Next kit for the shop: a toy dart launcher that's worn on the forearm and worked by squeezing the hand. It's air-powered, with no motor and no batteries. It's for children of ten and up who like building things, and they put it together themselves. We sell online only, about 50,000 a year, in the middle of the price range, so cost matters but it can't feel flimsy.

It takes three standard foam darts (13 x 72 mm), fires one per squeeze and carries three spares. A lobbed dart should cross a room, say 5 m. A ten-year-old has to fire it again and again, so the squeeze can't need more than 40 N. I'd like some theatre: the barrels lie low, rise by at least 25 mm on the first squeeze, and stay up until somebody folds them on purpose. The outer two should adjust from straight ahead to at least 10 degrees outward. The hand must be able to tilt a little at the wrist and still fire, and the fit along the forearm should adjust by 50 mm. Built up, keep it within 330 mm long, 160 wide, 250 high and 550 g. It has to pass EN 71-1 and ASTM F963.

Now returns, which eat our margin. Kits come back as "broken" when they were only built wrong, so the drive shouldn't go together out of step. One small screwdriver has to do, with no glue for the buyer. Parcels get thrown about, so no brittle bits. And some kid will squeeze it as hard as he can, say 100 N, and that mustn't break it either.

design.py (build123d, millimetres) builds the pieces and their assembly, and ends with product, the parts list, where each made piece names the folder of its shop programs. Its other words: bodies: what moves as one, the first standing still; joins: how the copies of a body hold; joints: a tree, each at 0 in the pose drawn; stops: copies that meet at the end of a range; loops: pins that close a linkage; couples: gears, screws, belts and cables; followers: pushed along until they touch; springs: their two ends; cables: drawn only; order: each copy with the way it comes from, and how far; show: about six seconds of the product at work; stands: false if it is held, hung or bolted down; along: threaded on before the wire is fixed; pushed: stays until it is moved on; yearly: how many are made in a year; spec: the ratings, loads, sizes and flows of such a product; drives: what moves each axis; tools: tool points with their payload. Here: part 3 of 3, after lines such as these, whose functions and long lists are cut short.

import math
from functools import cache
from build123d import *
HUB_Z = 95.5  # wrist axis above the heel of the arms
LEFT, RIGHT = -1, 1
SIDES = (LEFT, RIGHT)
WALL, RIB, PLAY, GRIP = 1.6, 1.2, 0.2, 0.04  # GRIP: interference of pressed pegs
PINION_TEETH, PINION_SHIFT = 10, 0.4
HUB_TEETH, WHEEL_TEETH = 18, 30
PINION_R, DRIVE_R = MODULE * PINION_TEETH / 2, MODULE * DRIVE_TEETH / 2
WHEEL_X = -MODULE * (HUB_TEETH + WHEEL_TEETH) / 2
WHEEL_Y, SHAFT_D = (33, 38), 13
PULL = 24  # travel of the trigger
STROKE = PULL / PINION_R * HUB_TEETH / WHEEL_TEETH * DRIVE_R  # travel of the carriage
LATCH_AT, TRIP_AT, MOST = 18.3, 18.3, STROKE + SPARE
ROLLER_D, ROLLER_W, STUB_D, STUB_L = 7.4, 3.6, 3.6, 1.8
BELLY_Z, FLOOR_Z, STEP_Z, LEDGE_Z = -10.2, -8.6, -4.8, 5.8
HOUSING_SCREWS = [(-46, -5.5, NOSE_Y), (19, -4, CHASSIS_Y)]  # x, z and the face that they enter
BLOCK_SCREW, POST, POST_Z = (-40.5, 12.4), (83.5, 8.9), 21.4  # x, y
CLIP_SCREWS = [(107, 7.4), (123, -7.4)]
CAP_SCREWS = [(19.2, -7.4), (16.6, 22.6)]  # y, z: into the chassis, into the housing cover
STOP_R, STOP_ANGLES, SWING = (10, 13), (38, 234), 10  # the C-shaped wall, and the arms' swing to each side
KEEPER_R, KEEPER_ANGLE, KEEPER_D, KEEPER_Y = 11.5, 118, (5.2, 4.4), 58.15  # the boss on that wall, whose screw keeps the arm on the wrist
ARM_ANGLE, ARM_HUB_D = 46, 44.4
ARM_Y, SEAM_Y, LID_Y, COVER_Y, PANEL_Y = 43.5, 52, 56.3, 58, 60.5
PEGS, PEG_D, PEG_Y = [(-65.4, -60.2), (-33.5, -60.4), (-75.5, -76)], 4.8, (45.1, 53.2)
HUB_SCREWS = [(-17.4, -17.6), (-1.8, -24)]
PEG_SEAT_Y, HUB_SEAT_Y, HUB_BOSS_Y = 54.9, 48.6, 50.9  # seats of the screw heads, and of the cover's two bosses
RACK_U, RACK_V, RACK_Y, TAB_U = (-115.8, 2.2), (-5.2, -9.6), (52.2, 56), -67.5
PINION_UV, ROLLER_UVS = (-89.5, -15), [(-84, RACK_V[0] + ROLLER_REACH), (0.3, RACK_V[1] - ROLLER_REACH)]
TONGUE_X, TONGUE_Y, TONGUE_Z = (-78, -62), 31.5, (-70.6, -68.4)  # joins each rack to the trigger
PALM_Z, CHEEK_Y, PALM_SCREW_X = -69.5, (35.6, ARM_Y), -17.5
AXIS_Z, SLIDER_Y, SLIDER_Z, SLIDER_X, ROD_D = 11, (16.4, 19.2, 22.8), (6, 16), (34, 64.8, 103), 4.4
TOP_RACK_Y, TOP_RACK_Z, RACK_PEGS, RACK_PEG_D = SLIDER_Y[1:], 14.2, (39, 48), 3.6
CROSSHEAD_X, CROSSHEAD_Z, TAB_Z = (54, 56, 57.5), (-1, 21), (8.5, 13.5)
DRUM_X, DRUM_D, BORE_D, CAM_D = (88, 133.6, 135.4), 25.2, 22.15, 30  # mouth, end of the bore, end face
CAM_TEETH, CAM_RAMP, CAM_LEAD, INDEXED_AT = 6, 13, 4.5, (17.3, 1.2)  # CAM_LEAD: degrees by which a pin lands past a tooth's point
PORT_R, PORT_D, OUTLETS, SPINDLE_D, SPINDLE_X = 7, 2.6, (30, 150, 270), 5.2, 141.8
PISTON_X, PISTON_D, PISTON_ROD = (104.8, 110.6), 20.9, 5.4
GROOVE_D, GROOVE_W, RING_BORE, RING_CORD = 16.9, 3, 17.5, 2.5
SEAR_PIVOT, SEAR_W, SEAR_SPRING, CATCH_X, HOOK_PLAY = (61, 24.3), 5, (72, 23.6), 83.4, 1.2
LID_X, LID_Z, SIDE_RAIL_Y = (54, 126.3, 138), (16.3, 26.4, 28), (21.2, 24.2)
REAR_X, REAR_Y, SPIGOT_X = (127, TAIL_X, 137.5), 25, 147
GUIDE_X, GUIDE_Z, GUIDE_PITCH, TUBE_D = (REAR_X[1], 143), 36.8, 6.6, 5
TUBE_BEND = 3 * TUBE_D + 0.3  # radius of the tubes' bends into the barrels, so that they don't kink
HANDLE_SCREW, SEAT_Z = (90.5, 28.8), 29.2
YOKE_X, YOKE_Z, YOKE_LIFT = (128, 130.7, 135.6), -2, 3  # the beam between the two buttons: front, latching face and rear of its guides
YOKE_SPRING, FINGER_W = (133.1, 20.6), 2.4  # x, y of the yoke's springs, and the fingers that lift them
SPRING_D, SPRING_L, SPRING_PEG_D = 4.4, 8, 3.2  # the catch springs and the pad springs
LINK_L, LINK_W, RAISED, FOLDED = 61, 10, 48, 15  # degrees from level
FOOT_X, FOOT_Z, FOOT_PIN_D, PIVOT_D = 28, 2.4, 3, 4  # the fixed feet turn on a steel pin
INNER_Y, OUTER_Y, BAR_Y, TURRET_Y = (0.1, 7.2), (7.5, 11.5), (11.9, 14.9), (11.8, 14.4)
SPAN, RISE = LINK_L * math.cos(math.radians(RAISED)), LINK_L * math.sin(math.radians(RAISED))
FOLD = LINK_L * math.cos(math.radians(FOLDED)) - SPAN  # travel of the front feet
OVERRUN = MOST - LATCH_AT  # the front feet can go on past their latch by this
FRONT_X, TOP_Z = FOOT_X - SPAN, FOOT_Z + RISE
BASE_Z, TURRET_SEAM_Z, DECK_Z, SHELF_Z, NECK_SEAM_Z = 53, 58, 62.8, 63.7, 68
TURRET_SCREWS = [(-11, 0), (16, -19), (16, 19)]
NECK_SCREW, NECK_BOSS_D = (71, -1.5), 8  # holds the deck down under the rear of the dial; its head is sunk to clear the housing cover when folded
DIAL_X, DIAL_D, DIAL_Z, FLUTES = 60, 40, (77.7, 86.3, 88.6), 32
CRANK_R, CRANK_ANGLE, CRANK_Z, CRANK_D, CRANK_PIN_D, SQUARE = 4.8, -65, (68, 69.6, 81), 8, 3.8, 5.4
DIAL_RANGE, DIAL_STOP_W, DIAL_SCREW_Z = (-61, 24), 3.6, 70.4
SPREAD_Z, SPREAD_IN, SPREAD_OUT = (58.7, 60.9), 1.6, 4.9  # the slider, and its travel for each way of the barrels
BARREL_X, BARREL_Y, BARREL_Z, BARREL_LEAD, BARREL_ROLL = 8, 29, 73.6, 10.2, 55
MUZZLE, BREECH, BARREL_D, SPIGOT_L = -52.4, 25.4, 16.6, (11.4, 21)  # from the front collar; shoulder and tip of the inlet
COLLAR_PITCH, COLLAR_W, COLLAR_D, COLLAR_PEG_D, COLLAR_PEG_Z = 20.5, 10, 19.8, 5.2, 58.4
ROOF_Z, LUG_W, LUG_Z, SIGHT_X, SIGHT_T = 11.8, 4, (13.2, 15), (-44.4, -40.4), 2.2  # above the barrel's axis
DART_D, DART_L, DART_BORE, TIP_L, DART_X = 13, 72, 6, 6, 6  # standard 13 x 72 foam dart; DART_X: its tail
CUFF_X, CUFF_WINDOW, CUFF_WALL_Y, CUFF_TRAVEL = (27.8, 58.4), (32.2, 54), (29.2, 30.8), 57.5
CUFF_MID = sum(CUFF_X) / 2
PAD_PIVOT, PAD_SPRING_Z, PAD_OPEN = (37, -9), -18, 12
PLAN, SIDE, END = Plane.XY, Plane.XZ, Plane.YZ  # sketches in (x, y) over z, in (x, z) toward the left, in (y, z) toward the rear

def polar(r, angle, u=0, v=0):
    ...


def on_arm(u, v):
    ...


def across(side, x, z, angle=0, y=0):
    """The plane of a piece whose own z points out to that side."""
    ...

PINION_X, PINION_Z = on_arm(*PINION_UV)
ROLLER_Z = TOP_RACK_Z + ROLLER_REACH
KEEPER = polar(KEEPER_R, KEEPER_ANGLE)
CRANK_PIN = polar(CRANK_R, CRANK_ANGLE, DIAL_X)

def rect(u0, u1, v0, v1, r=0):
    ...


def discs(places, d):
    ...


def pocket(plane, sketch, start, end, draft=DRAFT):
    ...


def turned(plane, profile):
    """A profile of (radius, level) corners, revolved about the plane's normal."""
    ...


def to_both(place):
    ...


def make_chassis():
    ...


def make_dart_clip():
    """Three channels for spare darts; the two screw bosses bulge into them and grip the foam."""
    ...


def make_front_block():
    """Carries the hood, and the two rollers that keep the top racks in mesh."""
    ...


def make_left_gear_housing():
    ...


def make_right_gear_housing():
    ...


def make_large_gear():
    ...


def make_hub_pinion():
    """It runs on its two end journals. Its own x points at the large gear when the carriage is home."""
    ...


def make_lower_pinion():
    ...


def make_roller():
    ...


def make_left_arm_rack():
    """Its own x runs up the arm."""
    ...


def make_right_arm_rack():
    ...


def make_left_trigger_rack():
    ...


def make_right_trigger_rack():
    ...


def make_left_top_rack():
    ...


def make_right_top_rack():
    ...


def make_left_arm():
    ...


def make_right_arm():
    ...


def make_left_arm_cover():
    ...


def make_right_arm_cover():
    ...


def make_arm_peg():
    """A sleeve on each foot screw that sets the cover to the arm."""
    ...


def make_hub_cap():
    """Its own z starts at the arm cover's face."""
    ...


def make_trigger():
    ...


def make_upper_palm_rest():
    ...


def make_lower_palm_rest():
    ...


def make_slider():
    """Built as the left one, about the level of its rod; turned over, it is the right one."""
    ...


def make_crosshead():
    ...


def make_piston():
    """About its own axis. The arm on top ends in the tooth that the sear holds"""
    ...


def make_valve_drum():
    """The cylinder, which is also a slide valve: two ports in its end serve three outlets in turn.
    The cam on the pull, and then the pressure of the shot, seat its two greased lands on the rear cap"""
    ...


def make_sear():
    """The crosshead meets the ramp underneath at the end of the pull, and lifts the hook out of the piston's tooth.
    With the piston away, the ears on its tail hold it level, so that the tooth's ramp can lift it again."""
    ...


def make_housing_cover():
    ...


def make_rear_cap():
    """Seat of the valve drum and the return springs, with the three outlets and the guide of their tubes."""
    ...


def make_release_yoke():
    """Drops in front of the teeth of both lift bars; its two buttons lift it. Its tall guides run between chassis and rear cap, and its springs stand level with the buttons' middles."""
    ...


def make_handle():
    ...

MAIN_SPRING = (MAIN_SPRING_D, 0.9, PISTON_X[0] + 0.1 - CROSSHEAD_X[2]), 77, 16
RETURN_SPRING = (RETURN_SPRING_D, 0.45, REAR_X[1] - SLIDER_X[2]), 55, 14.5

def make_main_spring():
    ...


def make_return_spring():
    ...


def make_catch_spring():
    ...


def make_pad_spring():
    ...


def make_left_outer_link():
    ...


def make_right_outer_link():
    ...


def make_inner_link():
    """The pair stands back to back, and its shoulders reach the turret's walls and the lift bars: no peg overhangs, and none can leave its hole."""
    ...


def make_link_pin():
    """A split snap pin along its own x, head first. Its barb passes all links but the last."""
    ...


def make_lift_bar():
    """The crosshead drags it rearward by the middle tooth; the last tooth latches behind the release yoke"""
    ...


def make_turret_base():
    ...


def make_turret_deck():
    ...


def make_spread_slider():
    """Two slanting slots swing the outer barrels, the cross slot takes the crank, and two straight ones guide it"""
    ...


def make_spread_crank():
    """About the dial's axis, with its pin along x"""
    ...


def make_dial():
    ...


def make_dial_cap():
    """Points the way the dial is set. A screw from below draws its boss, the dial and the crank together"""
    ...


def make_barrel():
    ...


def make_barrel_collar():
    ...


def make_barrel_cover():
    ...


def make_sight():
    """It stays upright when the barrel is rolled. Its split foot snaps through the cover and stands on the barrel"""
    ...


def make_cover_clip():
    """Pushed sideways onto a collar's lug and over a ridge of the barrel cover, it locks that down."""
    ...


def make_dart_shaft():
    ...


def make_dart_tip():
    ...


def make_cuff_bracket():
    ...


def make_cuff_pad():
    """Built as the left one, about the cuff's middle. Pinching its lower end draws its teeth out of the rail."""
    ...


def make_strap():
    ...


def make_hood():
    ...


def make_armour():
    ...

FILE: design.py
# Bought parts, with the head's bearing face at z = 0

def tapping_screw(length, head_d=4.9):
    with BuildPart() as screw:
        flange = [(2.45, 0.6), (head_d / 2, 0.6), (head_d / 2, 0)] if head_d > 5 else [(2.45, 0)]
        turned(PLAN, [(0, 2.16), (1.65, 2.16), (2.45, 1.25), *flange, (1.3, 0), (1.3, 2.08 - length), (0.25, -length), (0, -length)])
        pocket(PLAN, rect(-1.3, 1.3, -0.3, 0.3) + rect(-0.3, 0.3, -1.3, 1.3), 2.16, 1, 0)
    return screw.part


def make_screw():
    return tapping_screw(8)


def make_long_screw():
    return tapping_screw(18)


def make_flanged_screw():
    return tapping_screw(6, 7)


def steel_pin(d, length):
    with BuildPart() as pin:
        turned(PLAN, [(0, 0), (d / 2 - 0.2, 0), (d / 2, 0.2), (d / 2, length - 0.2), (d / 2 - 0.2, length), (0, length)])
    return pin.part


def make_foot_pin():
    return steel_pin(FOOT_PIN_D, 45)


def knurled_pin(length):
    """Its straight knurl bites into the hole that it enters last."""
    with BuildPart() as pin:
        add(steel_pin(2, length))
        pocket(PLAN, discs([polar(1.04, angle) for angle in range(0, 360, 45)], 0.4), length, length - 3.5, 0)
    return pin.part


def make_sear_pin():
    return knurled_pin(14)


def make_pad_pin():
    return knurled_pin(30)


def o_ring(bore, cord):
    with BuildPart() as ring:
        Torus((bore + cord) / 2, cord / 2)
    return ring.part


def make_piston_ring():
    return o_ring(RING_BORE, RING_CORD)


def make_friction_ring():
    return o_ring(CRANK_D, 2)


# Places, from the wrist axis

def way(start, x_dir, z_dir):
    return Plane(start, x_dir=x_dir, z_dir=z_dir).location


def along(start, direction):
    """A round piece at start, with its own z along direction."""
    return Plane(start, z_dir=direction).location


def barrel_place(k):
    """k: -1 left, 0 centre, 1 right."""
    return Pos(BARREL_X - BARREL_LEAD * (k == 0), k * BARREL_Y, BARREL_Z)


def up(x, y, z):
    """A point of the product, whose floor is at the heel of the arms."""
    return [round(x, 3), round(y, 3), round(z + HUB_Z, 3)]


BARRELS = (LEFT, 0, RIGHT)
FORWARD, REARWARD, UPWARD, DOWNWARD = (-1, 0, 0), (1, 0, 0), (0, 0, 1), (0, 0, -1)
UP_ARM, DOWN_LINK = ((x, 0, z) for x, z in (polar(1, ARM_ANGLE), polar(1, -RAISED)))
PIN_X, PIN_Z = FOOT_X - SPAN / 2, FOOT_Z + RISE / 2
ROLLER_Y, TOP_ROLLER_Y = RACK_Y[0] + ROLLER_W / 2 + 0.1, sum(TOP_RACK_Y) / 2
ROLLERS = [(*on_arm(*uv), side * ROLLER_Y) for side in SIDES for uv in ROLLER_UVS] + [(WHEEL_X, ROLLER_Z, side * TOP_ROLLER_Y) for side in SIDES]  # x, z, y

# Short screws by the joint that they make: the seat of each head, and the way that the head looks
SCREWS = {
    "turret": [*(((x, y, BASE_Z), DOWNWARD) for x, y in TURRET_SCREWS), ((*NECK_SCREW, NECK_SEAM_Z - WALL), DOWNWARD)],
    "clip": [((x, y, FLOOR_Z), UPWARD) for x, y in CLIP_SCREWS],
    "handle": [((x, y, LID_Z[1]), DOWNWARD) for x, y in to_both(HANDLE_SCREW)],
    "cover": [((x, y, POST_Z + WALL), UPWARD) for x, y in to_both(POST)],
    "cap": [((REAR_X[2], side * y, z), REARWARD) for y, z in CAP_SCREWS for side in SIDES],
    "block": [((x, y, LEDGE_Z - WALL), DOWNWARD) for x, y in to_both(BLOCK_SCREW)],
    "palm": [((PALM_SCREW_X, 0, PALM_Z - WALL), DOWNWARD)],
    **{f"housing {side}": [((x, side * (face + WALL), z), (0, side, 0)) for x, z, face in HOUSING_SCREWS] for side in SIDES},
    **{f"hub {side}": [((x, side * HUB_SEAT_Y, z), (0, -side, 0)) for x, z in HUB_SCREWS] for side in SIDES},
}

if __name__ == "__main__":
    HUB, AXIS = Pos(0, 0, HUB_Z), Pos(0, 0, HUB_Z + AXIS_Z)
    large_gear, hub_pinion, lower_pinion, roller, arm_peg, hub_cap = make_large_gear(), make_hub_pinion(), make_lower_pinion(), make_roller(), make_arm_peg(), make_hub_cap()
    slider, inner_link, lift_bar, cuff_pad = make_slider(), make_inner_link(), make_lift_bar(), make_cuff_pad()
    barrel, collar, barrel_cover, sight, cover_clip = make_barrel(), make_barrel_collar(), make_barrel_cover(), make_sight(), make_cover_clip()
    dart_shaft, dart_tip, return_spring, catch_spring, pad_spring = make_dart_shaft(), make_dart_tip(), make_return_spring(), make_catch_spring(), make_pad_spring()
    screw, long_screw, flanged_screw, pad_pin = make_screw(), make_long_screw(), make_flanged_screw(), make_pad_pin()
    collars = [HUB * barrel_place(k) * Pos(x, 0, 0) for k in BARRELS for x in (0, COLLAR_PITCH)]
    assembly = Compound(children=[
        HUB * make_chassis(),  # Chassis-1
        HUB * make_dart_clip(),  # Dart clip-1
        HUB * make_front_block(),  # Front block-1
        HUB * make_hood(),  # Hood-1
        HUB * make_left_gear_housing(),  # Left gear housing-1
        HUB * make_right_gear_housing(),  # Right gear housing-1
        *[HUB * across(side, WHEEL_X, 0, 90).location * large_gear for side in SIDES],  # Large gear
        *[HUB * across(side, 0, 0, 180).location * hub_pinion for side in SIDES],  # Hub pinion
        *[HUB * across(side, PINION_X, PINION_Z, 90 + 180 / PINION_TEETH).location * lower_pinion for side in SIDES],  # Lower pinion
        *[HUB * along((x, y, z), (0, 1, 0)) * roller for x, z, y in ROLLERS],  # Roller
        HUB * make_left_arm(),  # Left arm-1
        HUB * make_right_arm(),  # Right arm-1
        HUB * make_left_arm_cover(),  # Left arm cover-1
        HUB * make_right_arm_cover(),  # Right arm cover-1
        *[HUB * across(side, x, z).location * arm_peg for side in SIDES for x, z in PEGS],  # Arm peg
        *[HUB * across(side, 0, 0, ARM_ANGLE, COVER_Y).location * hub_cap for side in SIDES],  # Hub cap
        HUB * Rot(0, -ARM_ANGLE, 0) * make_left_arm_rack(),  # Left arm rack-1
        HUB * Rot(0, -ARM_ANGLE, 0) * make_right_arm_rack(),  # Right arm rack-1
        HUB * make_left_trigger_rack(),  # Left trigger rack-1
        HUB * make_right_trigger_rack(),  # Right trigger rack-1
        HUB * make_trigger(),  # Trigger-1
        HUB * make_upper_palm_rest(),  # Upper palm rest-1
        HUB * make_lower_palm_rest(),  # Lower palm rest-1
        HUB * make_left_top_rack(),  # Left top rack-1
        HUB * make_right_top_rack(),  # Right top rack-1
        *[AXIS * Rot(turn, 0, 0) * slider for turn in (0, 180)],  # Slider
        HUB * make_crosshead(),  # Crosshead-1
        AXIS * make_piston(),  # Piston-1
        AXIS * along(((sum(PISTON_X) - GROOVE_W + RING_CORD) / 2, 0, 0), REARWARD) * make_piston_ring(),  # Piston ring-1
        AXIS * make_valve_drum(),  # Valve drum-1
        AXIS * along((CROSSHEAD_X[2], 0, 0), REARWARD) * make_main_spring(),  # Main spring-1
        *[AXIS * along((SLIDER_X[2], side * SLIDER_Y[1], 0), REARWARD) * return_spring for side in SIDES],  # Return spring
        HUB * make_sear(),  # Sear-1

        HUB * along((SEAR_PIVOT[0], -7, SEAR_PIVOT[1]), (0, 1, 0)) * make_sear_pin(),  # Sear pin-1
        HUB * Pos(SEAR_SPRING[0], 0, SEAR_SPRING[1]) * catch_spring,  # Catch spring-1
        *[HUB * Pos(YOKE_SPRING[0], side * YOKE_SPRING[1], YOKE_Z) * catch_spring for side in SIDES],  # Catch spring
        *[HUB * across(side, CUFF_MID, PAD_SPRING_Z, 0, CUFF_WALL_Y[1]).location * pad_spring for side in SIDES],  # Pad spring
        HUB * make_housing_cover(),  # Housing cover-1
        HUB * make_rear_cap(),  # Rear cap-1
        HUB * make_release_yoke(),  # Release yoke-1
        HUB * make_handle(),  # Handle-1
        HUB * make_armour(),  # Armour-1
        *[HUB * Pos(0, side * sum(BAR_Y) / 2, 0) * lift_bar for side in SIDES],  # Lift bar
        HUB * across(LEFT, PIN_X, PIN_Z, 180 - RAISED).location * make_left_outer_link(),  # Left outer link-1
        HUB * across(RIGHT, PIN_X, PIN_Z, 180 - RAISED).location * make_right_outer_link(),  # Right outer link-1
        *[HUB * across(side, PIN_X, PIN_Z, RAISED).location * inner_link for side in SIDES],  # Inner link
        HUB * way((PIN_X, 0, PIN_Z), (0, -1, 0), UP_ARM) * make_link_pin(),  # Link pin-1
        HUB * along((FOOT_X, -22.5, FOOT_Z), (0, 1, 0)) * make_foot_pin(),  # Foot pin-1
        HUB * make_turret_base(),  # Turret base-1
        HUB * make_turret_deck(),  # Turret deck-1
        HUB * make_spread_slider(),  # Spread slider-1
        HUB * Pos(DIAL_X, 0, 0) * Rot(0, 0, CRANK_ANGLE) * make_spread_crank(),  # Spread crank-1
        HUB * Pos(DIAL_X, 0, CRANK_Z[1] + 0.8) * make_friction_ring(),  # Friction ring-1
        HUB * Pos(DIAL_X, 0, 0) * Rot(0, 0, CRANK_ANGLE) * make_dial(),  # Dial-1
        HUB * Pos(DIAL_X, 0, 0) * Rot(0, 0, 180) * make_dial_cap(),  # Dial cap-1
        *[HUB * barrel_place(k) * Rot(-k * BARREL_ROLL, 0, 0) * barrel for k in BARRELS],  # Barrel
        *[place * collar for place in collars],  # Barrel collar
        *[place * cover_clip for place in collars],  # Cover clip
        *[HUB * barrel_place(k) * barrel_cover for k in BARRELS],  # Barrel cover
        *[HUB * barrel_place(k) * sight for k in BARRELS],  # Sight
        *[HUB * barrel_place(k) * along((DART_X, 0, 0), FORWARD) * dart_shaft for k in BARRELS],  # Dart shaft
        *[HUB * barrel_place(k) * along((DART_X - DART_L + TIP_L, 0, 0), FORWARD) * dart_tip for k in BARRELS],  # Dart tip
        HUB * make_cuff_bracket(),  # Cuff bracket-1
        *[HUB * Pos(CUFF_MID, 0, 0) * Rot(0, 0, turn) * cuff_pad for turn in (0, 180)],  # Cuff pad
        *[HUB * along((CUFF_MID - 15, side * PAD_PIVOT[0], PAD_PIVOT[1]), REARWARD) * pad_pin for side in SIDES],  # Pad pin
        HUB * Pos(CUFF_MID, 0, 0) * make_strap(),  # Strap-1
        *[HUB * along(*seat) * screw for seats in SCREWS.values() for seat in seats],  # Screw
        *[HUB * across(side, x, z, 0, PEG_SEAT_Y).location * long_screw for side in SIDES for x, z in PEGS],  # Long screw
        HUB * along((DIAL_X, 0, DIAL_SCREW_Z), DOWNWARD) * long_screw,  # Long screw-7
        *[place * along((0, 0, COLLAR_PEG_Z - BARREL_Z), DOWNWARD) * flanged_screw for place in collars],  # Flanged screw
        AXIS * along((CROSSHEAD_X[1], 0, 0), FORWARD) * flanged_screw,  # Flanged screw-7
        AXIS * along((SPINDLE_X, 0, 0), REARWARD) * flanged_screw,  # Flanged screw-8
        *[HUB * across(side, *KEEPER, 0, KEEPER_Y).location * flanged_screw for side in SIDES],  # Flanged screw
    ])


# The product's description

def copies(name, *numbers):
    return [f"{name}-{n}" for n in numbers]


def screws(joint):
    names = [name for name, seats in SCREWS.items() for _ in seats]
    return [f"Screw-{k + 1}" for k, name in enumerate(names) if name == joint]


def made(material, colour, *names):
    return {name: {"folder": name.lower().replace(" ", "_"), "material": material, "finish": colour} for name in names}


def put(names, direction=None, travel=30, **more):
    return {"put": [names] if isinstance(names, str) else names, **({"from": list(direction), "travel": travel} if direction else {}), **more}


def screw_in(joint, travel=12):
    return put(screws(joint), SCREWS[joint][0][1], travel)


def hinge(name, on, at, axis=(0, 1, 0), **more):
    return {"name": name, "type": "hinge", "on": on, "moves": more.pop("moves", name), "at": up(*at), "axis": list(axis), **more}


def slide(name, on, at, axis, travel, **more):
    return {"name": name, "type": "slide", "on": on, "moves": more.pop("moves", name), "at": up(*at), "axis": list(axis), "range": list(travel), **more}


def spring(copy, a, start, b, direction, length):
    return {"copy": copy, "from": [a, up(*start)], "to": [b, up(*(Vector(start) + Vector(direction) * length))]}


HANDS = [(LEFT, "left", "Left", 1), (RIGHT, "right", "Right", 2)]
BARREL_BODIES = {LEFT: "left barrel", 0: "turret", RIGHT: "right barrel"}
DARTS = {LEFT: "left dart", 0: "centre dart", RIGHT: "right dart"}
PER_MM = math.degrees(1 / PINION_R)
LIFTED = STROKE - LATCH_AT  # the lift bars at a full pull
WHITE, GREY, GREEN, PURPLE = "#f1f1f1 plastic", "#56585f plastic", "#a9cc38 plastic", "#4b2380 plastic"
ACETAL = "acetal (POM)"


def barrel_copies(k):
    n = k + 2
    return [f"Barrel-{n}", f"Barrel cover-{n}", f"Sight-{n}", *(c for name in ("Barrel collar", "Cover clip", "Flanged screw") for c in copies(name, 2 * n - 1, 2 * n))]


def barrel_steps(k):
    """The barrel enters its cover with the inlet upright and is rolled to its side. The cover is then held up while the collars slide on over the key."""
    n = k + 2
    roll = {"turn": {"at": up(*barrel_place(k).position), "axis": list(REARWARD), "angle": k * BARREL_ROLL}} if k else {}
    held_up = {f"Barrel cover-{n}": [0, 1.1 * k, LUG_Z[1] - ROOF_Z + WALL]}
    return {"group": f"barrel {n}", "steps": [
        put(f"Barrel cover-{n}"), put(f"Barrel-{n}", DOWNWARD, **roll), put(f"Barrel collar-{2 * n - 1}", FORWARD, 65, aside=held_up),
        put(f"Barrel collar-{2 * n}", REARWARD, 15, aside=held_up)]}


def arm_steps(side, hand, Hand, n):
    """Both racks are laid in at the front ends of their slots, which times them to each other and to the hub pinion."""
    out = (0, side, 0)
    return {"group": f"{hand} arm", "steps": [
        put(f"{Hand} arm-1"), put(f"{Hand} trigger rack-1", out), put(f"Lower pinion-{n}", out), put(copies("Roller", 2 * n - 1, 2 * n), out), put(f"{Hand} arm rack-1", out),
        put(copies("Arm peg", 3 * n - 2, 3 * n - 1, 3 * n), out), put(f"{Hand} arm cover-1", out), screw_in(f"hub {side}")]}


def tube(k):
    """From an outlet of the rear cap, round the loop, through the guide and under the handle to barrel k. It hangs high enough to clear the housing cover when the lift is folded."""
    y, z = polar(PORT_R, {LEFT: OUTLETS[1], 0: OUTLETS[2], RIGHT: OUTLETS[0]}[k], 0, AXIS_Z)
    lane, body = k * GUIDE_PITCH, BARREL_BODIES[k]
    lean = Vector(0, *polar(1, 90 - k * BARREL_ROLL))
    inlet = barrel_place(k).position + Vector(COLLAR_PITCH / 2, 0, 0) + lean * SPIGOT_L[1]
    loop, r = 167, (GUIDE_Z - z) / 2
    run = [("frame", (SPIGOT_X, y, z), REARWARD), ("frame", (loop, y, z), REARWARD), ("frame", (loop + r, (y + lane) / 2, z + r), UPWARD), ("frame", (loop, lane, GUIDE_Z), FORWARD),
           ("frame", (GUIDE_X[0] - 2, lane, GUIDE_Z), FORWARD), ("frame", (96, 2.3 * lane - 7 * (k == 0), 37), (-1, 0.3 * (k or -1), 0.05))]
    if not k:
        run.append(("turret", (51, -22, 70), (-0.5, 0, 0.87)))
    away = Vector(0.65, 0.43 * k, -0.62) if k else Vector(0.87, -0.5, 0)  # the way in which the bend leaves the inlet's axis
    for angle in (130, 65) if k else (150, 75):
        sine, cosine = math.sin(math.radians(angle)), math.cos(math.radians(angle))
        run.append((body, tuple(inlet + (lean * sine + away * (1 - cosine)) * TUBE_BEND), tuple(-lean * cosine - away * sine)))
    run.append((body, tuple(inlet), tuple(-lean)))
    return {"d": TUBE_D, "finish": "clear", "through": [[on, up(*at), [round(v, 3) for v in direction]] for on, at, direction in run]}


def shot(k):
    """A squeeze, the piston's blow with its dart, and the release."""
    return [{"move": {"trigger": PULL, "lift": LIFTED}, "seconds": 0.7}, {"move": {"piston": STROKE, DARTS[k]: 150}, "seconds": 0.3},
            {"move": {"trigger": 0, "piston": 0, "lift": 0}, "seconds": 0.4}]


product = {
    "name": "Air-powered foam dart blaster glove (toy kit)",
    "yearly": 50000,
    "stands": False,
    "pieces": {
        **made("ABS", WHITE, "Chassis", "Dart clip", "Front block", "Left gear housing", "Right gear housing", "Left arm cover", "Right arm cover", "Upper palm rest",
               "Lower palm rest", "Crosshead", "Piston", "Housing cover", "Rear cap", "Handle", "Turret base", "Turret deck", "Dial cap", "Barrel cover",
               "Cuff bracket"),
        **made(ACETAL, WHITE, "Valve drum"),
        **made("ABS", "#cfcfd1 plastic", "Left outer link", "Right outer link", "Inner link"),
        **made("ABS", GREY, "Hood", "Armour", "Left arm", "Right arm", "Hub cap", "Barrel", "Sight"),
        **made("ABS", PURPLE, "Slider", "Lift bar", "Barrel collar", "Cuff pad"),
        **made("ABS", GREEN, "Trigger", "Dial", "Cover clip", "Arm peg"),
        **made(ACETAL, GREEN, "Large gear", "Hub pinion", "Lower pinion", "Roller", "Left arm rack", "Right arm rack", "Left trigger rack", "Right trigger rack",
               "Left top rack", "Right top rack", "Sear", "Release yoke", "Spread slider", "Spread crank"),
        **made(ACETAL, "#1f78b4 plastic", "Link pin"),
        **made("foam", "#3b414b plastic", "Dart shaft"),
        **made("rubber", "#4fcbd0 plastic", "Dart tip"),
        **made("spring steel", "steel", "Main spring", "Return spring", "Catch spring", "Pad spring"),
        "Screw": {"bought": "TAPPING 2.6x8"},
        "Long screw": {"bought": "TAPPING 2.6x18"},
        "Flanged screw": {"bought": "washer-head tapping screw 2.6 x 6", "material": "steel", "finish": "zinc steel", "grams": 0.5,
                          "threads": [{"male": True, "d": 2.6, "pitch": -1.17, "from": [0, 0, 0], "to": [0, 0, -6]}]},
        "Foot pin": {"bought": "ISO2338 3x45"},
        "Sear pin": {"bought": "knurled steel axle pin 2 x 14", "material": "steel", "finish": "zinc steel", "grams": 0.35},
        "Pad pin": {"bought": "knurled steel axle pin 2 x 30", "material": "steel", "finish": "zinc steel", "grams": 0.75},
        # The rings are 50 Shore NBR, and run in silicone grease.
        "Piston ring": {"bought": "ORING 17.5x2.5"},
        "Friction ring": {"bought": "ORING 8x2"},
        "Strap": {"bought": "hook-and-loop cinch strap 20 x 300 with buckle", "material": "fabric", "finish": "black fabric", "grams": 5},
    },
    "bodies": {
        "frame": ["Chassis-1"],
        "arms": ["Left arm-1", "Right arm-1", "Left arm cover-1", "Right arm cover-1", "Upper palm rest-1", "Lower palm rest-1", "Hub cap-1", "Hub cap-2",
                 *copies("Arm peg", *range(1, 7)), *copies("Long screw", *range(1, 7)), *screws("palm"), *screws(f"hub {LEFT}"), *screws(f"hub {RIGHT}")],
        "trigger": ["Trigger-1", "Left trigger rack-1", "Right trigger rack-1"],
        **{f"{hand} {part.lower()}": [f"{part}-{n}"] for _, hand, _, n in HANDS for part in ("Lower pinion", "Hub pinion", "Large gear")},
        **{f"{hand} arm rack": [f"{Hand} arm rack-1"] for _, hand, Hand, _ in HANDS},
        **{f"roller {k + 1}": [f"Roller-{k + 1}"] for k in range(len(ROLLERS))},
        "carriage": ["Crosshead-1", "Slider-1", "Slider-2", "Left top rack-1", "Right top rack-1"],
        "piston": ["Piston-1", "Piston ring-1", "Flanged screw-7"],
        "valve": ["Valve drum-1", "Flanged screw-8"],
        "sear": ["Sear-1"],
        "release": ["Release yoke-1"],
        "lift": ["Lift bar-1", "Lift bar-2"],
        "inner links": ["Inner link-1", "Inner link-2"],
        "left outer link": ["Left outer link-1", "Link pin-1"],
        "right outer link": ["Right outer link-1"],
        "turret": ["Turret base-1", "Turret deck-1", *screws("turret"), *barrel_copies(0)],
        "dial": ["Dial-1", "Dial cap-1", "Spread crank-1", "Friction ring-1", "Long screw-7"],
        "spread slider": ["Spread slider-1"],
        **{BARREL_BODIES[k]: barrel_copies(k) for k in SIDES},
        **{DARTS[k]: [f"Dart shaft-{k + 2}", f"Dart tip-{k + 2}"] for k in BARRELS},
        "cuff": ["Cuff bracket-1", "Pad pin-1", "Pad pin-2", "Strap-1"],
        **{f"{hand} pad": [f"Cuff pad-{n}"] for _, hand, _, n in HANDS},
    },
    # The sear's and the pads' pins hold by their knurl. The other presses are light push fits between pieces that their neighbours also shut in.
    "joins": [
        ["Hood-1", "Front block-1", "snap"], ["Link pin-1", "Left outer link-1", "snap"], ["Sear pin-1", "Housing cover-1", "press"],
        *(join for _, _, Hand, n in HANDS for join in (
            [f"Hub cap-{n}", f"{Hand} arm cover-1", "snap"], [f"{Hand} trigger rack-1", "Trigger-1", "press"], [f"{Hand} top rack-1", f"Slider-{n}", "press"],
            ["Crosshead-1", f"Slider-{n}", "press"], [f"Pad pin-{n}", "Cuff bracket-1", "press"])),
        *(join for n in range(1, 7) for join in ([f"Barrel collar-{n}", f"Barrel-{(n + 1) // 2}", "press"], [f"Cover clip-{n}", f"Barrel cover-{(n + 1) // 2}", "snap"])),
        *(join for n in range(1, 4) for join in ([f"Sight-{n}", f"Barrel cover-{n}", "snap"], [f"Dart tip-{n}", f"Dart shaft-{n}", "glue"])),
    ],
    "joints": [
        hinge("wrist", "frame", (0, 0, 0), moves="arms", range=[-SWING, SWING], holds_by="hand"),
        # The return springs send the trigger back through the gears, and in the last of its pull the crosshead itself pushes the lift bars on
        slide("trigger", "arms", (TONGUE_X[0], 0, PALM_Z), REARWARD, (0, PULL), after={"lift": LIFTED}, holds_by="hand"),
        *(joint for side, hand, _, _ in HANDS for joint in (
            hinge(f"{hand} lower pinion", "arms", (PINION_X, side * SEAM_Y, PINION_Z)),
            slide(f"{hand} arm rack", "arms", (on_arm(-60, -7)[0], side * ROLLER_Y, on_arm(-60, -7)[1]), UP_ARM, (0, PULL)),
            hinge(f"{hand} hub pinion", "frame", (0, side * ARM_Y, 0)),
            hinge(f"{hand} large gear", "frame", (WHEEL_X, side * WHEEL_Y[0], 0)))),
        # The rollers are idlers that turn when a rack bears on them
        *(hinge(f"roller {k + 1}", "arms" if abs(y) > ARM_Y else "frame", (x, y, z)) for k, (x, z, y) in enumerate(ROLLERS)),
        slide("carriage", "frame", (CROSSHEAD_X[1], 0, AXIS_Z), REARWARD, (0, STROKE)),
        # The piston is let go by the sear at TRIP_AT, and is drawn back by its screw as the carriage returns
        slide("piston", "frame", (PISTON_X[0], 0, AXIS_Z), REARWARD, (0, STROKE), after={"trigger": PULL, "lift": LIFTED, "valve": 180 / CAM_TEETH}, holds_by=["Sear-1", "Piston-1"]),
        hinge("valve", "frame", (DRUM_X[2], 0, AXIS_Z), REARWARD),
        hinge("sear", "frame", (SEAR_PIVOT[0], 0, SEAR_PIVOT[1]), (0, -1, 0), range=[0, 6.5]),
        slide("release", "frame", (YOKE_SPRING[0], 0, YOKE_Z), UPWARD, (0, YOKE_LIFT)),
        # The release only has to be lifted to fold the lift; on the way up, the crosshead drags the bars and their ramps lift the yoke
        slide("lift", "frame", (FRONT_X, 0, FOOT_Z), REARWARD, (-FOLD, OVERRUN), after={"release": YOKE_LIFT}, holds_by=["Release yoke-1", "Lift bar-1"]),
        hinge("inner links", "lift", (FRONT_X, 0, FOOT_Z)),
        *(hinge(f"{hand} outer link", "inner links", (PIN_X, 0, PIN_Z)) for _, hand, _, _ in HANDS),
        hinge("turret", "right outer link", (FRONT_X, 0, TOP_Z)),
        hinge("dial", "turret", (DIAL_X, 0, DIAL_Z[0]), UPWARD, range=list(DIAL_RANGE), holds_by=["Friction ring-1", "Turret deck-1"]),
        slide("spread slider", "turret", (40, 0, SPREAD_Z[1]), REARWARD, (-SPREAD_OUT, SPREAD_IN)),
        *(hinge(BARREL_BODIES[k], "turret", (BARREL_X, k * BARREL_Y, DECK_Z), UPWARD) for k in SIDES),
        *(slide(DARTS[k], BARREL_BODIES[k], tuple(barrel_place(k).position), FORWARD, (0, 150), comes_out=True, holds_by=[f"Dart shaft-{k + 2}", f"Barrel-{k + 2}"]) for k in BARRELS),
        slide("cuff", "frame", (CUFF_MID, 0, 0), REARWARD, (0, CUFF_TRAVEL), after={"left pad": PAD_OPEN, "right pad": PAD_OPEN}, holds_by=["Cuff pad-1", "Chassis-1"]),
        *(hinge(f"{hand} pad", "cuff", (CUFF_MID, side * PAD_PIVOT[0], PAD_PIVOT[1]), (-side, 0, 0), range=[0, PAD_OPEN]) for side, hand, _, _ in HANDS),
    ],
    "stops": [
        {"joint": "wrist", "at": SWING, "between": ["Left arm-1", "Left gear housing-1"]}, {"joint": "wrist", "at": -SWING, "between": ["Left arm-1", "Left gear housing-1"]},
        {"joint": "trigger", "at": 0, "between": ["Crosshead-1", "Chassis-1"]}, {"joint": "trigger", "at": PULL, "between": ["Left trigger rack-1", "Left arm-1"]},
        *({"joint": "lift", "at": end, "between": ["Lift bar-1", "Foot pin-1"]} for end in (-FOLD, OVERRUN)),
        {"joint": "cuff", "at": 0, "between": ["Cuff bracket-1", "Left gear housing-1"]}, {"joint": "cuff", "at": CUFF_TRAVEL, "between": ["Cuff bracket-1", "Dart clip-1"]},
        *({"joint": "dial", "at": angle, "between": ["Dial-1", "Turret deck-1"]} for angle in DIAL_RANGE),
        {"joint": "release", "at": 0, "between": ["Release yoke-1", "Chassis-1"]}, {"joint": "release", "at": YOKE_LIFT, "between": ["Release yoke-1", "Rear cap-1"]},
        {"joint": "sear", "at": 0, "between": ["Sear-1", "Housing cover-1"]},
    ],
    "loops": [
        *({"between": [f"{hand} outer link", "frame"], "at": up(FOOT_X, 0, FOOT_Z), "axis": [0, 1, 0]} for _, hand, _, _ in HANDS),
        {"between": ["turret", "inner links"], "type": "slot", "at": up(FOOT_X, 0, TOP_Z), "axis": [0, 1, 0], "along": [1, 0, 0]},
        {"between": ["spread slider", "dial"], "type": "slot", "at": up(*CRANK_PIN, CRANK_Z[0] - 1), "axis": [0, 0, 1], "along": [0, 1, 0]},
        *({"between": ["spread slider", BARREL_BODIES[k]], "type": "slot", "at": up(BARREL_X + COLLAR_PITCH, k * BARREL_Y, SPREAD_Z[1] - 1), "axis": [0, 0, 1], "along": [1, -k, 0]} for k in SIDES),
    ],
    # Ratios with the wrist held still. Its swing also rolls the arm racks on the hub pinions, by less than SPARE
    "couples": [
        *(couple for _, hand, Hand, n in HANDS for couple in (
            {"follows": f"{hand} lower pinion", "drive": "trigger", "ratio": PER_MM, "between": [f"Lower pinion-{n}", f"{Hand} trigger rack-1"]},
            {"follows": f"{hand} arm rack", "drive": f"{hand} lower pinion", "ratio": 1 / PER_MM, "between": [f"{Hand} arm rack-1", f"Lower pinion-{n}"]},
            {"follows": f"{hand} hub pinion", "drive": f"{hand} arm rack", "ratio": -PER_MM, "between": [f"Hub pinion-{n}", f"{Hand} arm rack-1"]},
            {"follows": f"{hand} large gear", "drive": f"{hand} hub pinion", "ratio": -HUB_TEETH / WHEEL_TEETH, "between": [f"Large gear-{n}", f"Hub pinion-{n}"]})),
        # The right large gear drives the right top rack in the same way, and carries half of the load
        {"follows": "carriage", "drive": "left large gear", "ratio": math.radians(DRIVE_R), "between": ["Left top rack-1", "Large gear-1"]},
    ],
    # Sold without a motor: the hand drives every axis.
    "drives": [],
    "followers": [
        {"joint": "sear", "between": ["Sear-1", "Crosshead-1", "Piston-1"], "toward": -1},
        {"joint": "valve", "between": ["Valve drum-1", "Slider-1"], "pushed": True},
    ],
    "springs": [
        spring("Main spring-1", "carriage", (CROSSHEAD_X[2], 0, AXIS_Z), "piston", REARWARD, MAIN_SPRING[0][2]),
        spring("Catch spring-1", "sear", (SEAR_SPRING[0], 0, SEAR_SPRING[1]), "frame", UPWARD, SPRING_L),
        *(entry for side, hand, _, n in HANDS for entry in (
            spring(f"Return spring-{n}", "carriage", (SLIDER_X[2], side * SLIDER_Y[1], AXIS_Z), "frame", REARWARD, RETURN_SPRING[0][2]),
            spring(f"Catch spring-{n + 1}", "release", (YOKE_SPRING[0], side * YOKE_SPRING[1], YOKE_Z), "frame", UPWARD, SPRING_L),
            spring(f"Pad spring-{n}", "cuff", (CUFF_MID, side * CUFF_WALL_Y[1], PAD_SPRING_Z), f"{hand} pad", (0, side, 0), SPRING_L))),
    ],
    # The hand is the only supply: there are no wires. These are the three air tubes, clear PVC 5 x 3.5.
    # Each is pushed 8 mm over a spigot at both ends, and is drawn from tip to tip
    "cables": [tube(k) for k in BARRELS],
    "order": [
        put("Chassis-1"), put("Dart clip-1", DOWNWARD), screw_in("clip"),
        *(barrel_steps(k) for k in BARRELS),
        {"group": "lift", "steps": [
            put("Turret deck-1"),
            {"group": "crank", "steps": [put("Spread crank-1"), put("Friction ring-1", UPWARD, 15)]},
            put("@crank", DOWNWARD), put("Dial-1", UPWARD), put("Dial cap-1", UPWARD, 12), put("Long screw-7", DOWNWARD, 30), put("Spread slider-1", DOWNWARD),
            *(step for n in range(1, 4) for step in (put(f"@barrel {n}", UPWARD, 45), put(copies("Flanged screw", 2 * n - 1, 2 * n), DOWNWARD, 12))),
            put("Turret base-1", DOWNWARD), screw_in("turret"),
            *(put(f"{Hand} outer link-1", path=[[0, -3.1 * side, 0], [0, 0, -30]]) for side, _, Hand, _ in HANDS),
            # The second inner link enters the far end of its slot, beside the first, and slides up to it.
            put("Inner link-1", path=[[0, 3.15, 0], [50 * v for v in DOWN_LINK]]), put("Inner link-2", path=[[15, 0, 0], [0, -3.15, 0], [0, 0, -30]]),
            put("Link pin-1", (0, 1, 0)),
            *(put(f"Lift bar-{n}", (0, side, 0), 10) for side, _, _, n in HANDS)]},
        {"group": "air unit", "steps": [
            put("Piston-1"), put("Piston ring-1", REARWARD, 8), put("Valve drum-1", REARWARD, 40), put("Main spring-1", FORWARD, 55), put("Crosshead-1", FORWARD, 10),
            put("Flanged screw-7", FORWARD, 12),
            *(step for side, _, Hand, n in HANDS for step in (put(f"Slider-{n}", (0, side, 0), 12), put(f"{Hand} top rack-1", (0, side, 0), 10), put(f"Return spring-{n}", REARWARD, 40)))]},
        put("@lift", UPWARD, 40), put("Foot pin-1", (0, -1, 0), 60), put("Release yoke-1", UPWARD),
        put("Cuff bracket-1", FORWARD, 130),
        *(step for side, _, _, n in HANDS for step in (put(f"Pad spring-{n}", (0, side, 0), 15), put(f"Cuff pad-{n}", (0, side, 0), 20), put(f"Pad pin-{n}", REARWARD, 35))),
        put("@air unit", path=[[0, 0, 23.5], [220, 0, 0]]),
        {"group": "housing cover", "steps": [
            put("Housing cover-1"), put("Catch spring-1", DOWNWARD, 20), put("Sear-1", DOWNWARD, 20), put("Sear pin-1", (0, 1, 0), 35), put("Armour-1", UPWARD, 50),
            put("Handle-1", UPWARD, 40), screw_in("handle")]},
        put("@housing cover", path=[[0, 0, 9], [130, 0, 0]]), screw_in("cover"),
        # The yoke's springs are pinched into their cages while the cap is in hand. It then goes straight onto return springs, rods and spindle.
        {"group": "rear cap", "steps": [put("Rear cap-1"), put(copies("Catch spring", 2, 3), FORWARD, 15)]},
        put("@rear cap", REARWARD, 45), screw_in("cap"), put("Flanged screw-8", REARWARD, 25),
        # The carriage is home on its stop, which sets the large gears; each hub pinion enters only with its notch toward its large gear.
        *(step for side, _, Hand, n in HANDS for step in (
            put(f"Large gear-{n}", (0, side, 0)), put(f"Hub pinion-{n}", (0, side, 0)), put(f"{Hand} gear housing-1", (0, side, 0), 45), screw_in(f"housing {side}", 30))),
        put(copies("Roller", 5, 6), UPWARD, 10), put("Front block-1", UPWARD, 20), screw_in("block", 20), put("Hood-1", path=[[0, 0, 30], [-70, 0, 0]]),
        *(arm_steps(*hand) for hand in HANDS),
        {"group": "palm rest", "steps": [put("Upper palm rest-1"), put("Lower palm rest-1", DOWNWARD), screw_in("palm", 25)]},
        put("@left arm", (0, -1, 0)), put("Trigger-1", (0, 1, 0), 10), put("@palm rest", REARWARD, 80), put(copies("Long screw", 1, 2, 3), (0, -1, 0), 25),
        put("@right arm", (0, 1, 0)), put(copies("Long screw", 4, 5, 6), (0, 1, 0), 25),
        *(step for side, _, _, n in HANDS for step in (put(f"Flanged screw-{n + 8}", (0, side, 0), 15), put(f"Hub cap-{n}", (0, side, 0), 10))),
        *(step for n in range(1, 4) for step in (put(copies("Cover clip", 2 * n - 1, 2 * n), (0, -1, 0), 8), put(f"Sight-{n}", UPWARD, 10))),
        put("Strap-1", in_place="threaded"),
        *(step for n in range(1, 4) for step in ({"group": f"dart {n}", "steps": [put(f"Dart shaft-{n}"), put(f"Dart tip-{n}", FORWARD, 10)]}, put(f"@dart {n}", FORWARD, 70))),
    ],
    "show": [
        {"move": {"wrist": 8, "dial": -55}, "seconds": 0.8}, {"move": {"release": YOKE_LIFT}, "seconds": 0.2}, {"move": {"lift": -FOLD, "wrist": 0}, "seconds": 0.7},
        *shot(RIGHT)[:1], {"move": {"release": 0}, "seconds": 0.1}, *shot(RIGHT)[1:], *shot(0), *shot(LEFT),
    ],
    "tools": [{"on": "Barrel-2", "at": up(BARREL_X - BARREL_LEAD + MUZZLE, 0, BARREL_Z), "payload_kg": 0.003}],
    "spec": {
        "grams": 435,
        "use": "toy, held",
        "work": [{"drive": "trigger", "by": "hand", "out": "carriage", "travel": STROKE, "newtons": 7}],  # on the pull: sear, valve cam and lift, besides the springs
        "flows": [{"of": "air", "bar": 0.8, "in": up(DRUM_X[1] - 2, 0, AXIS_Z), "out": up(SPIGOT_X - 1, *polar(PORT_R, angle, 0, AXIS_Z)),
                   "open": {"valve": angle % 180}, "shut": {"valve": angle % 180 + 360 / CAM_TEETH}, "bore": 2.5} for angle in OUTLETS],
    },
}
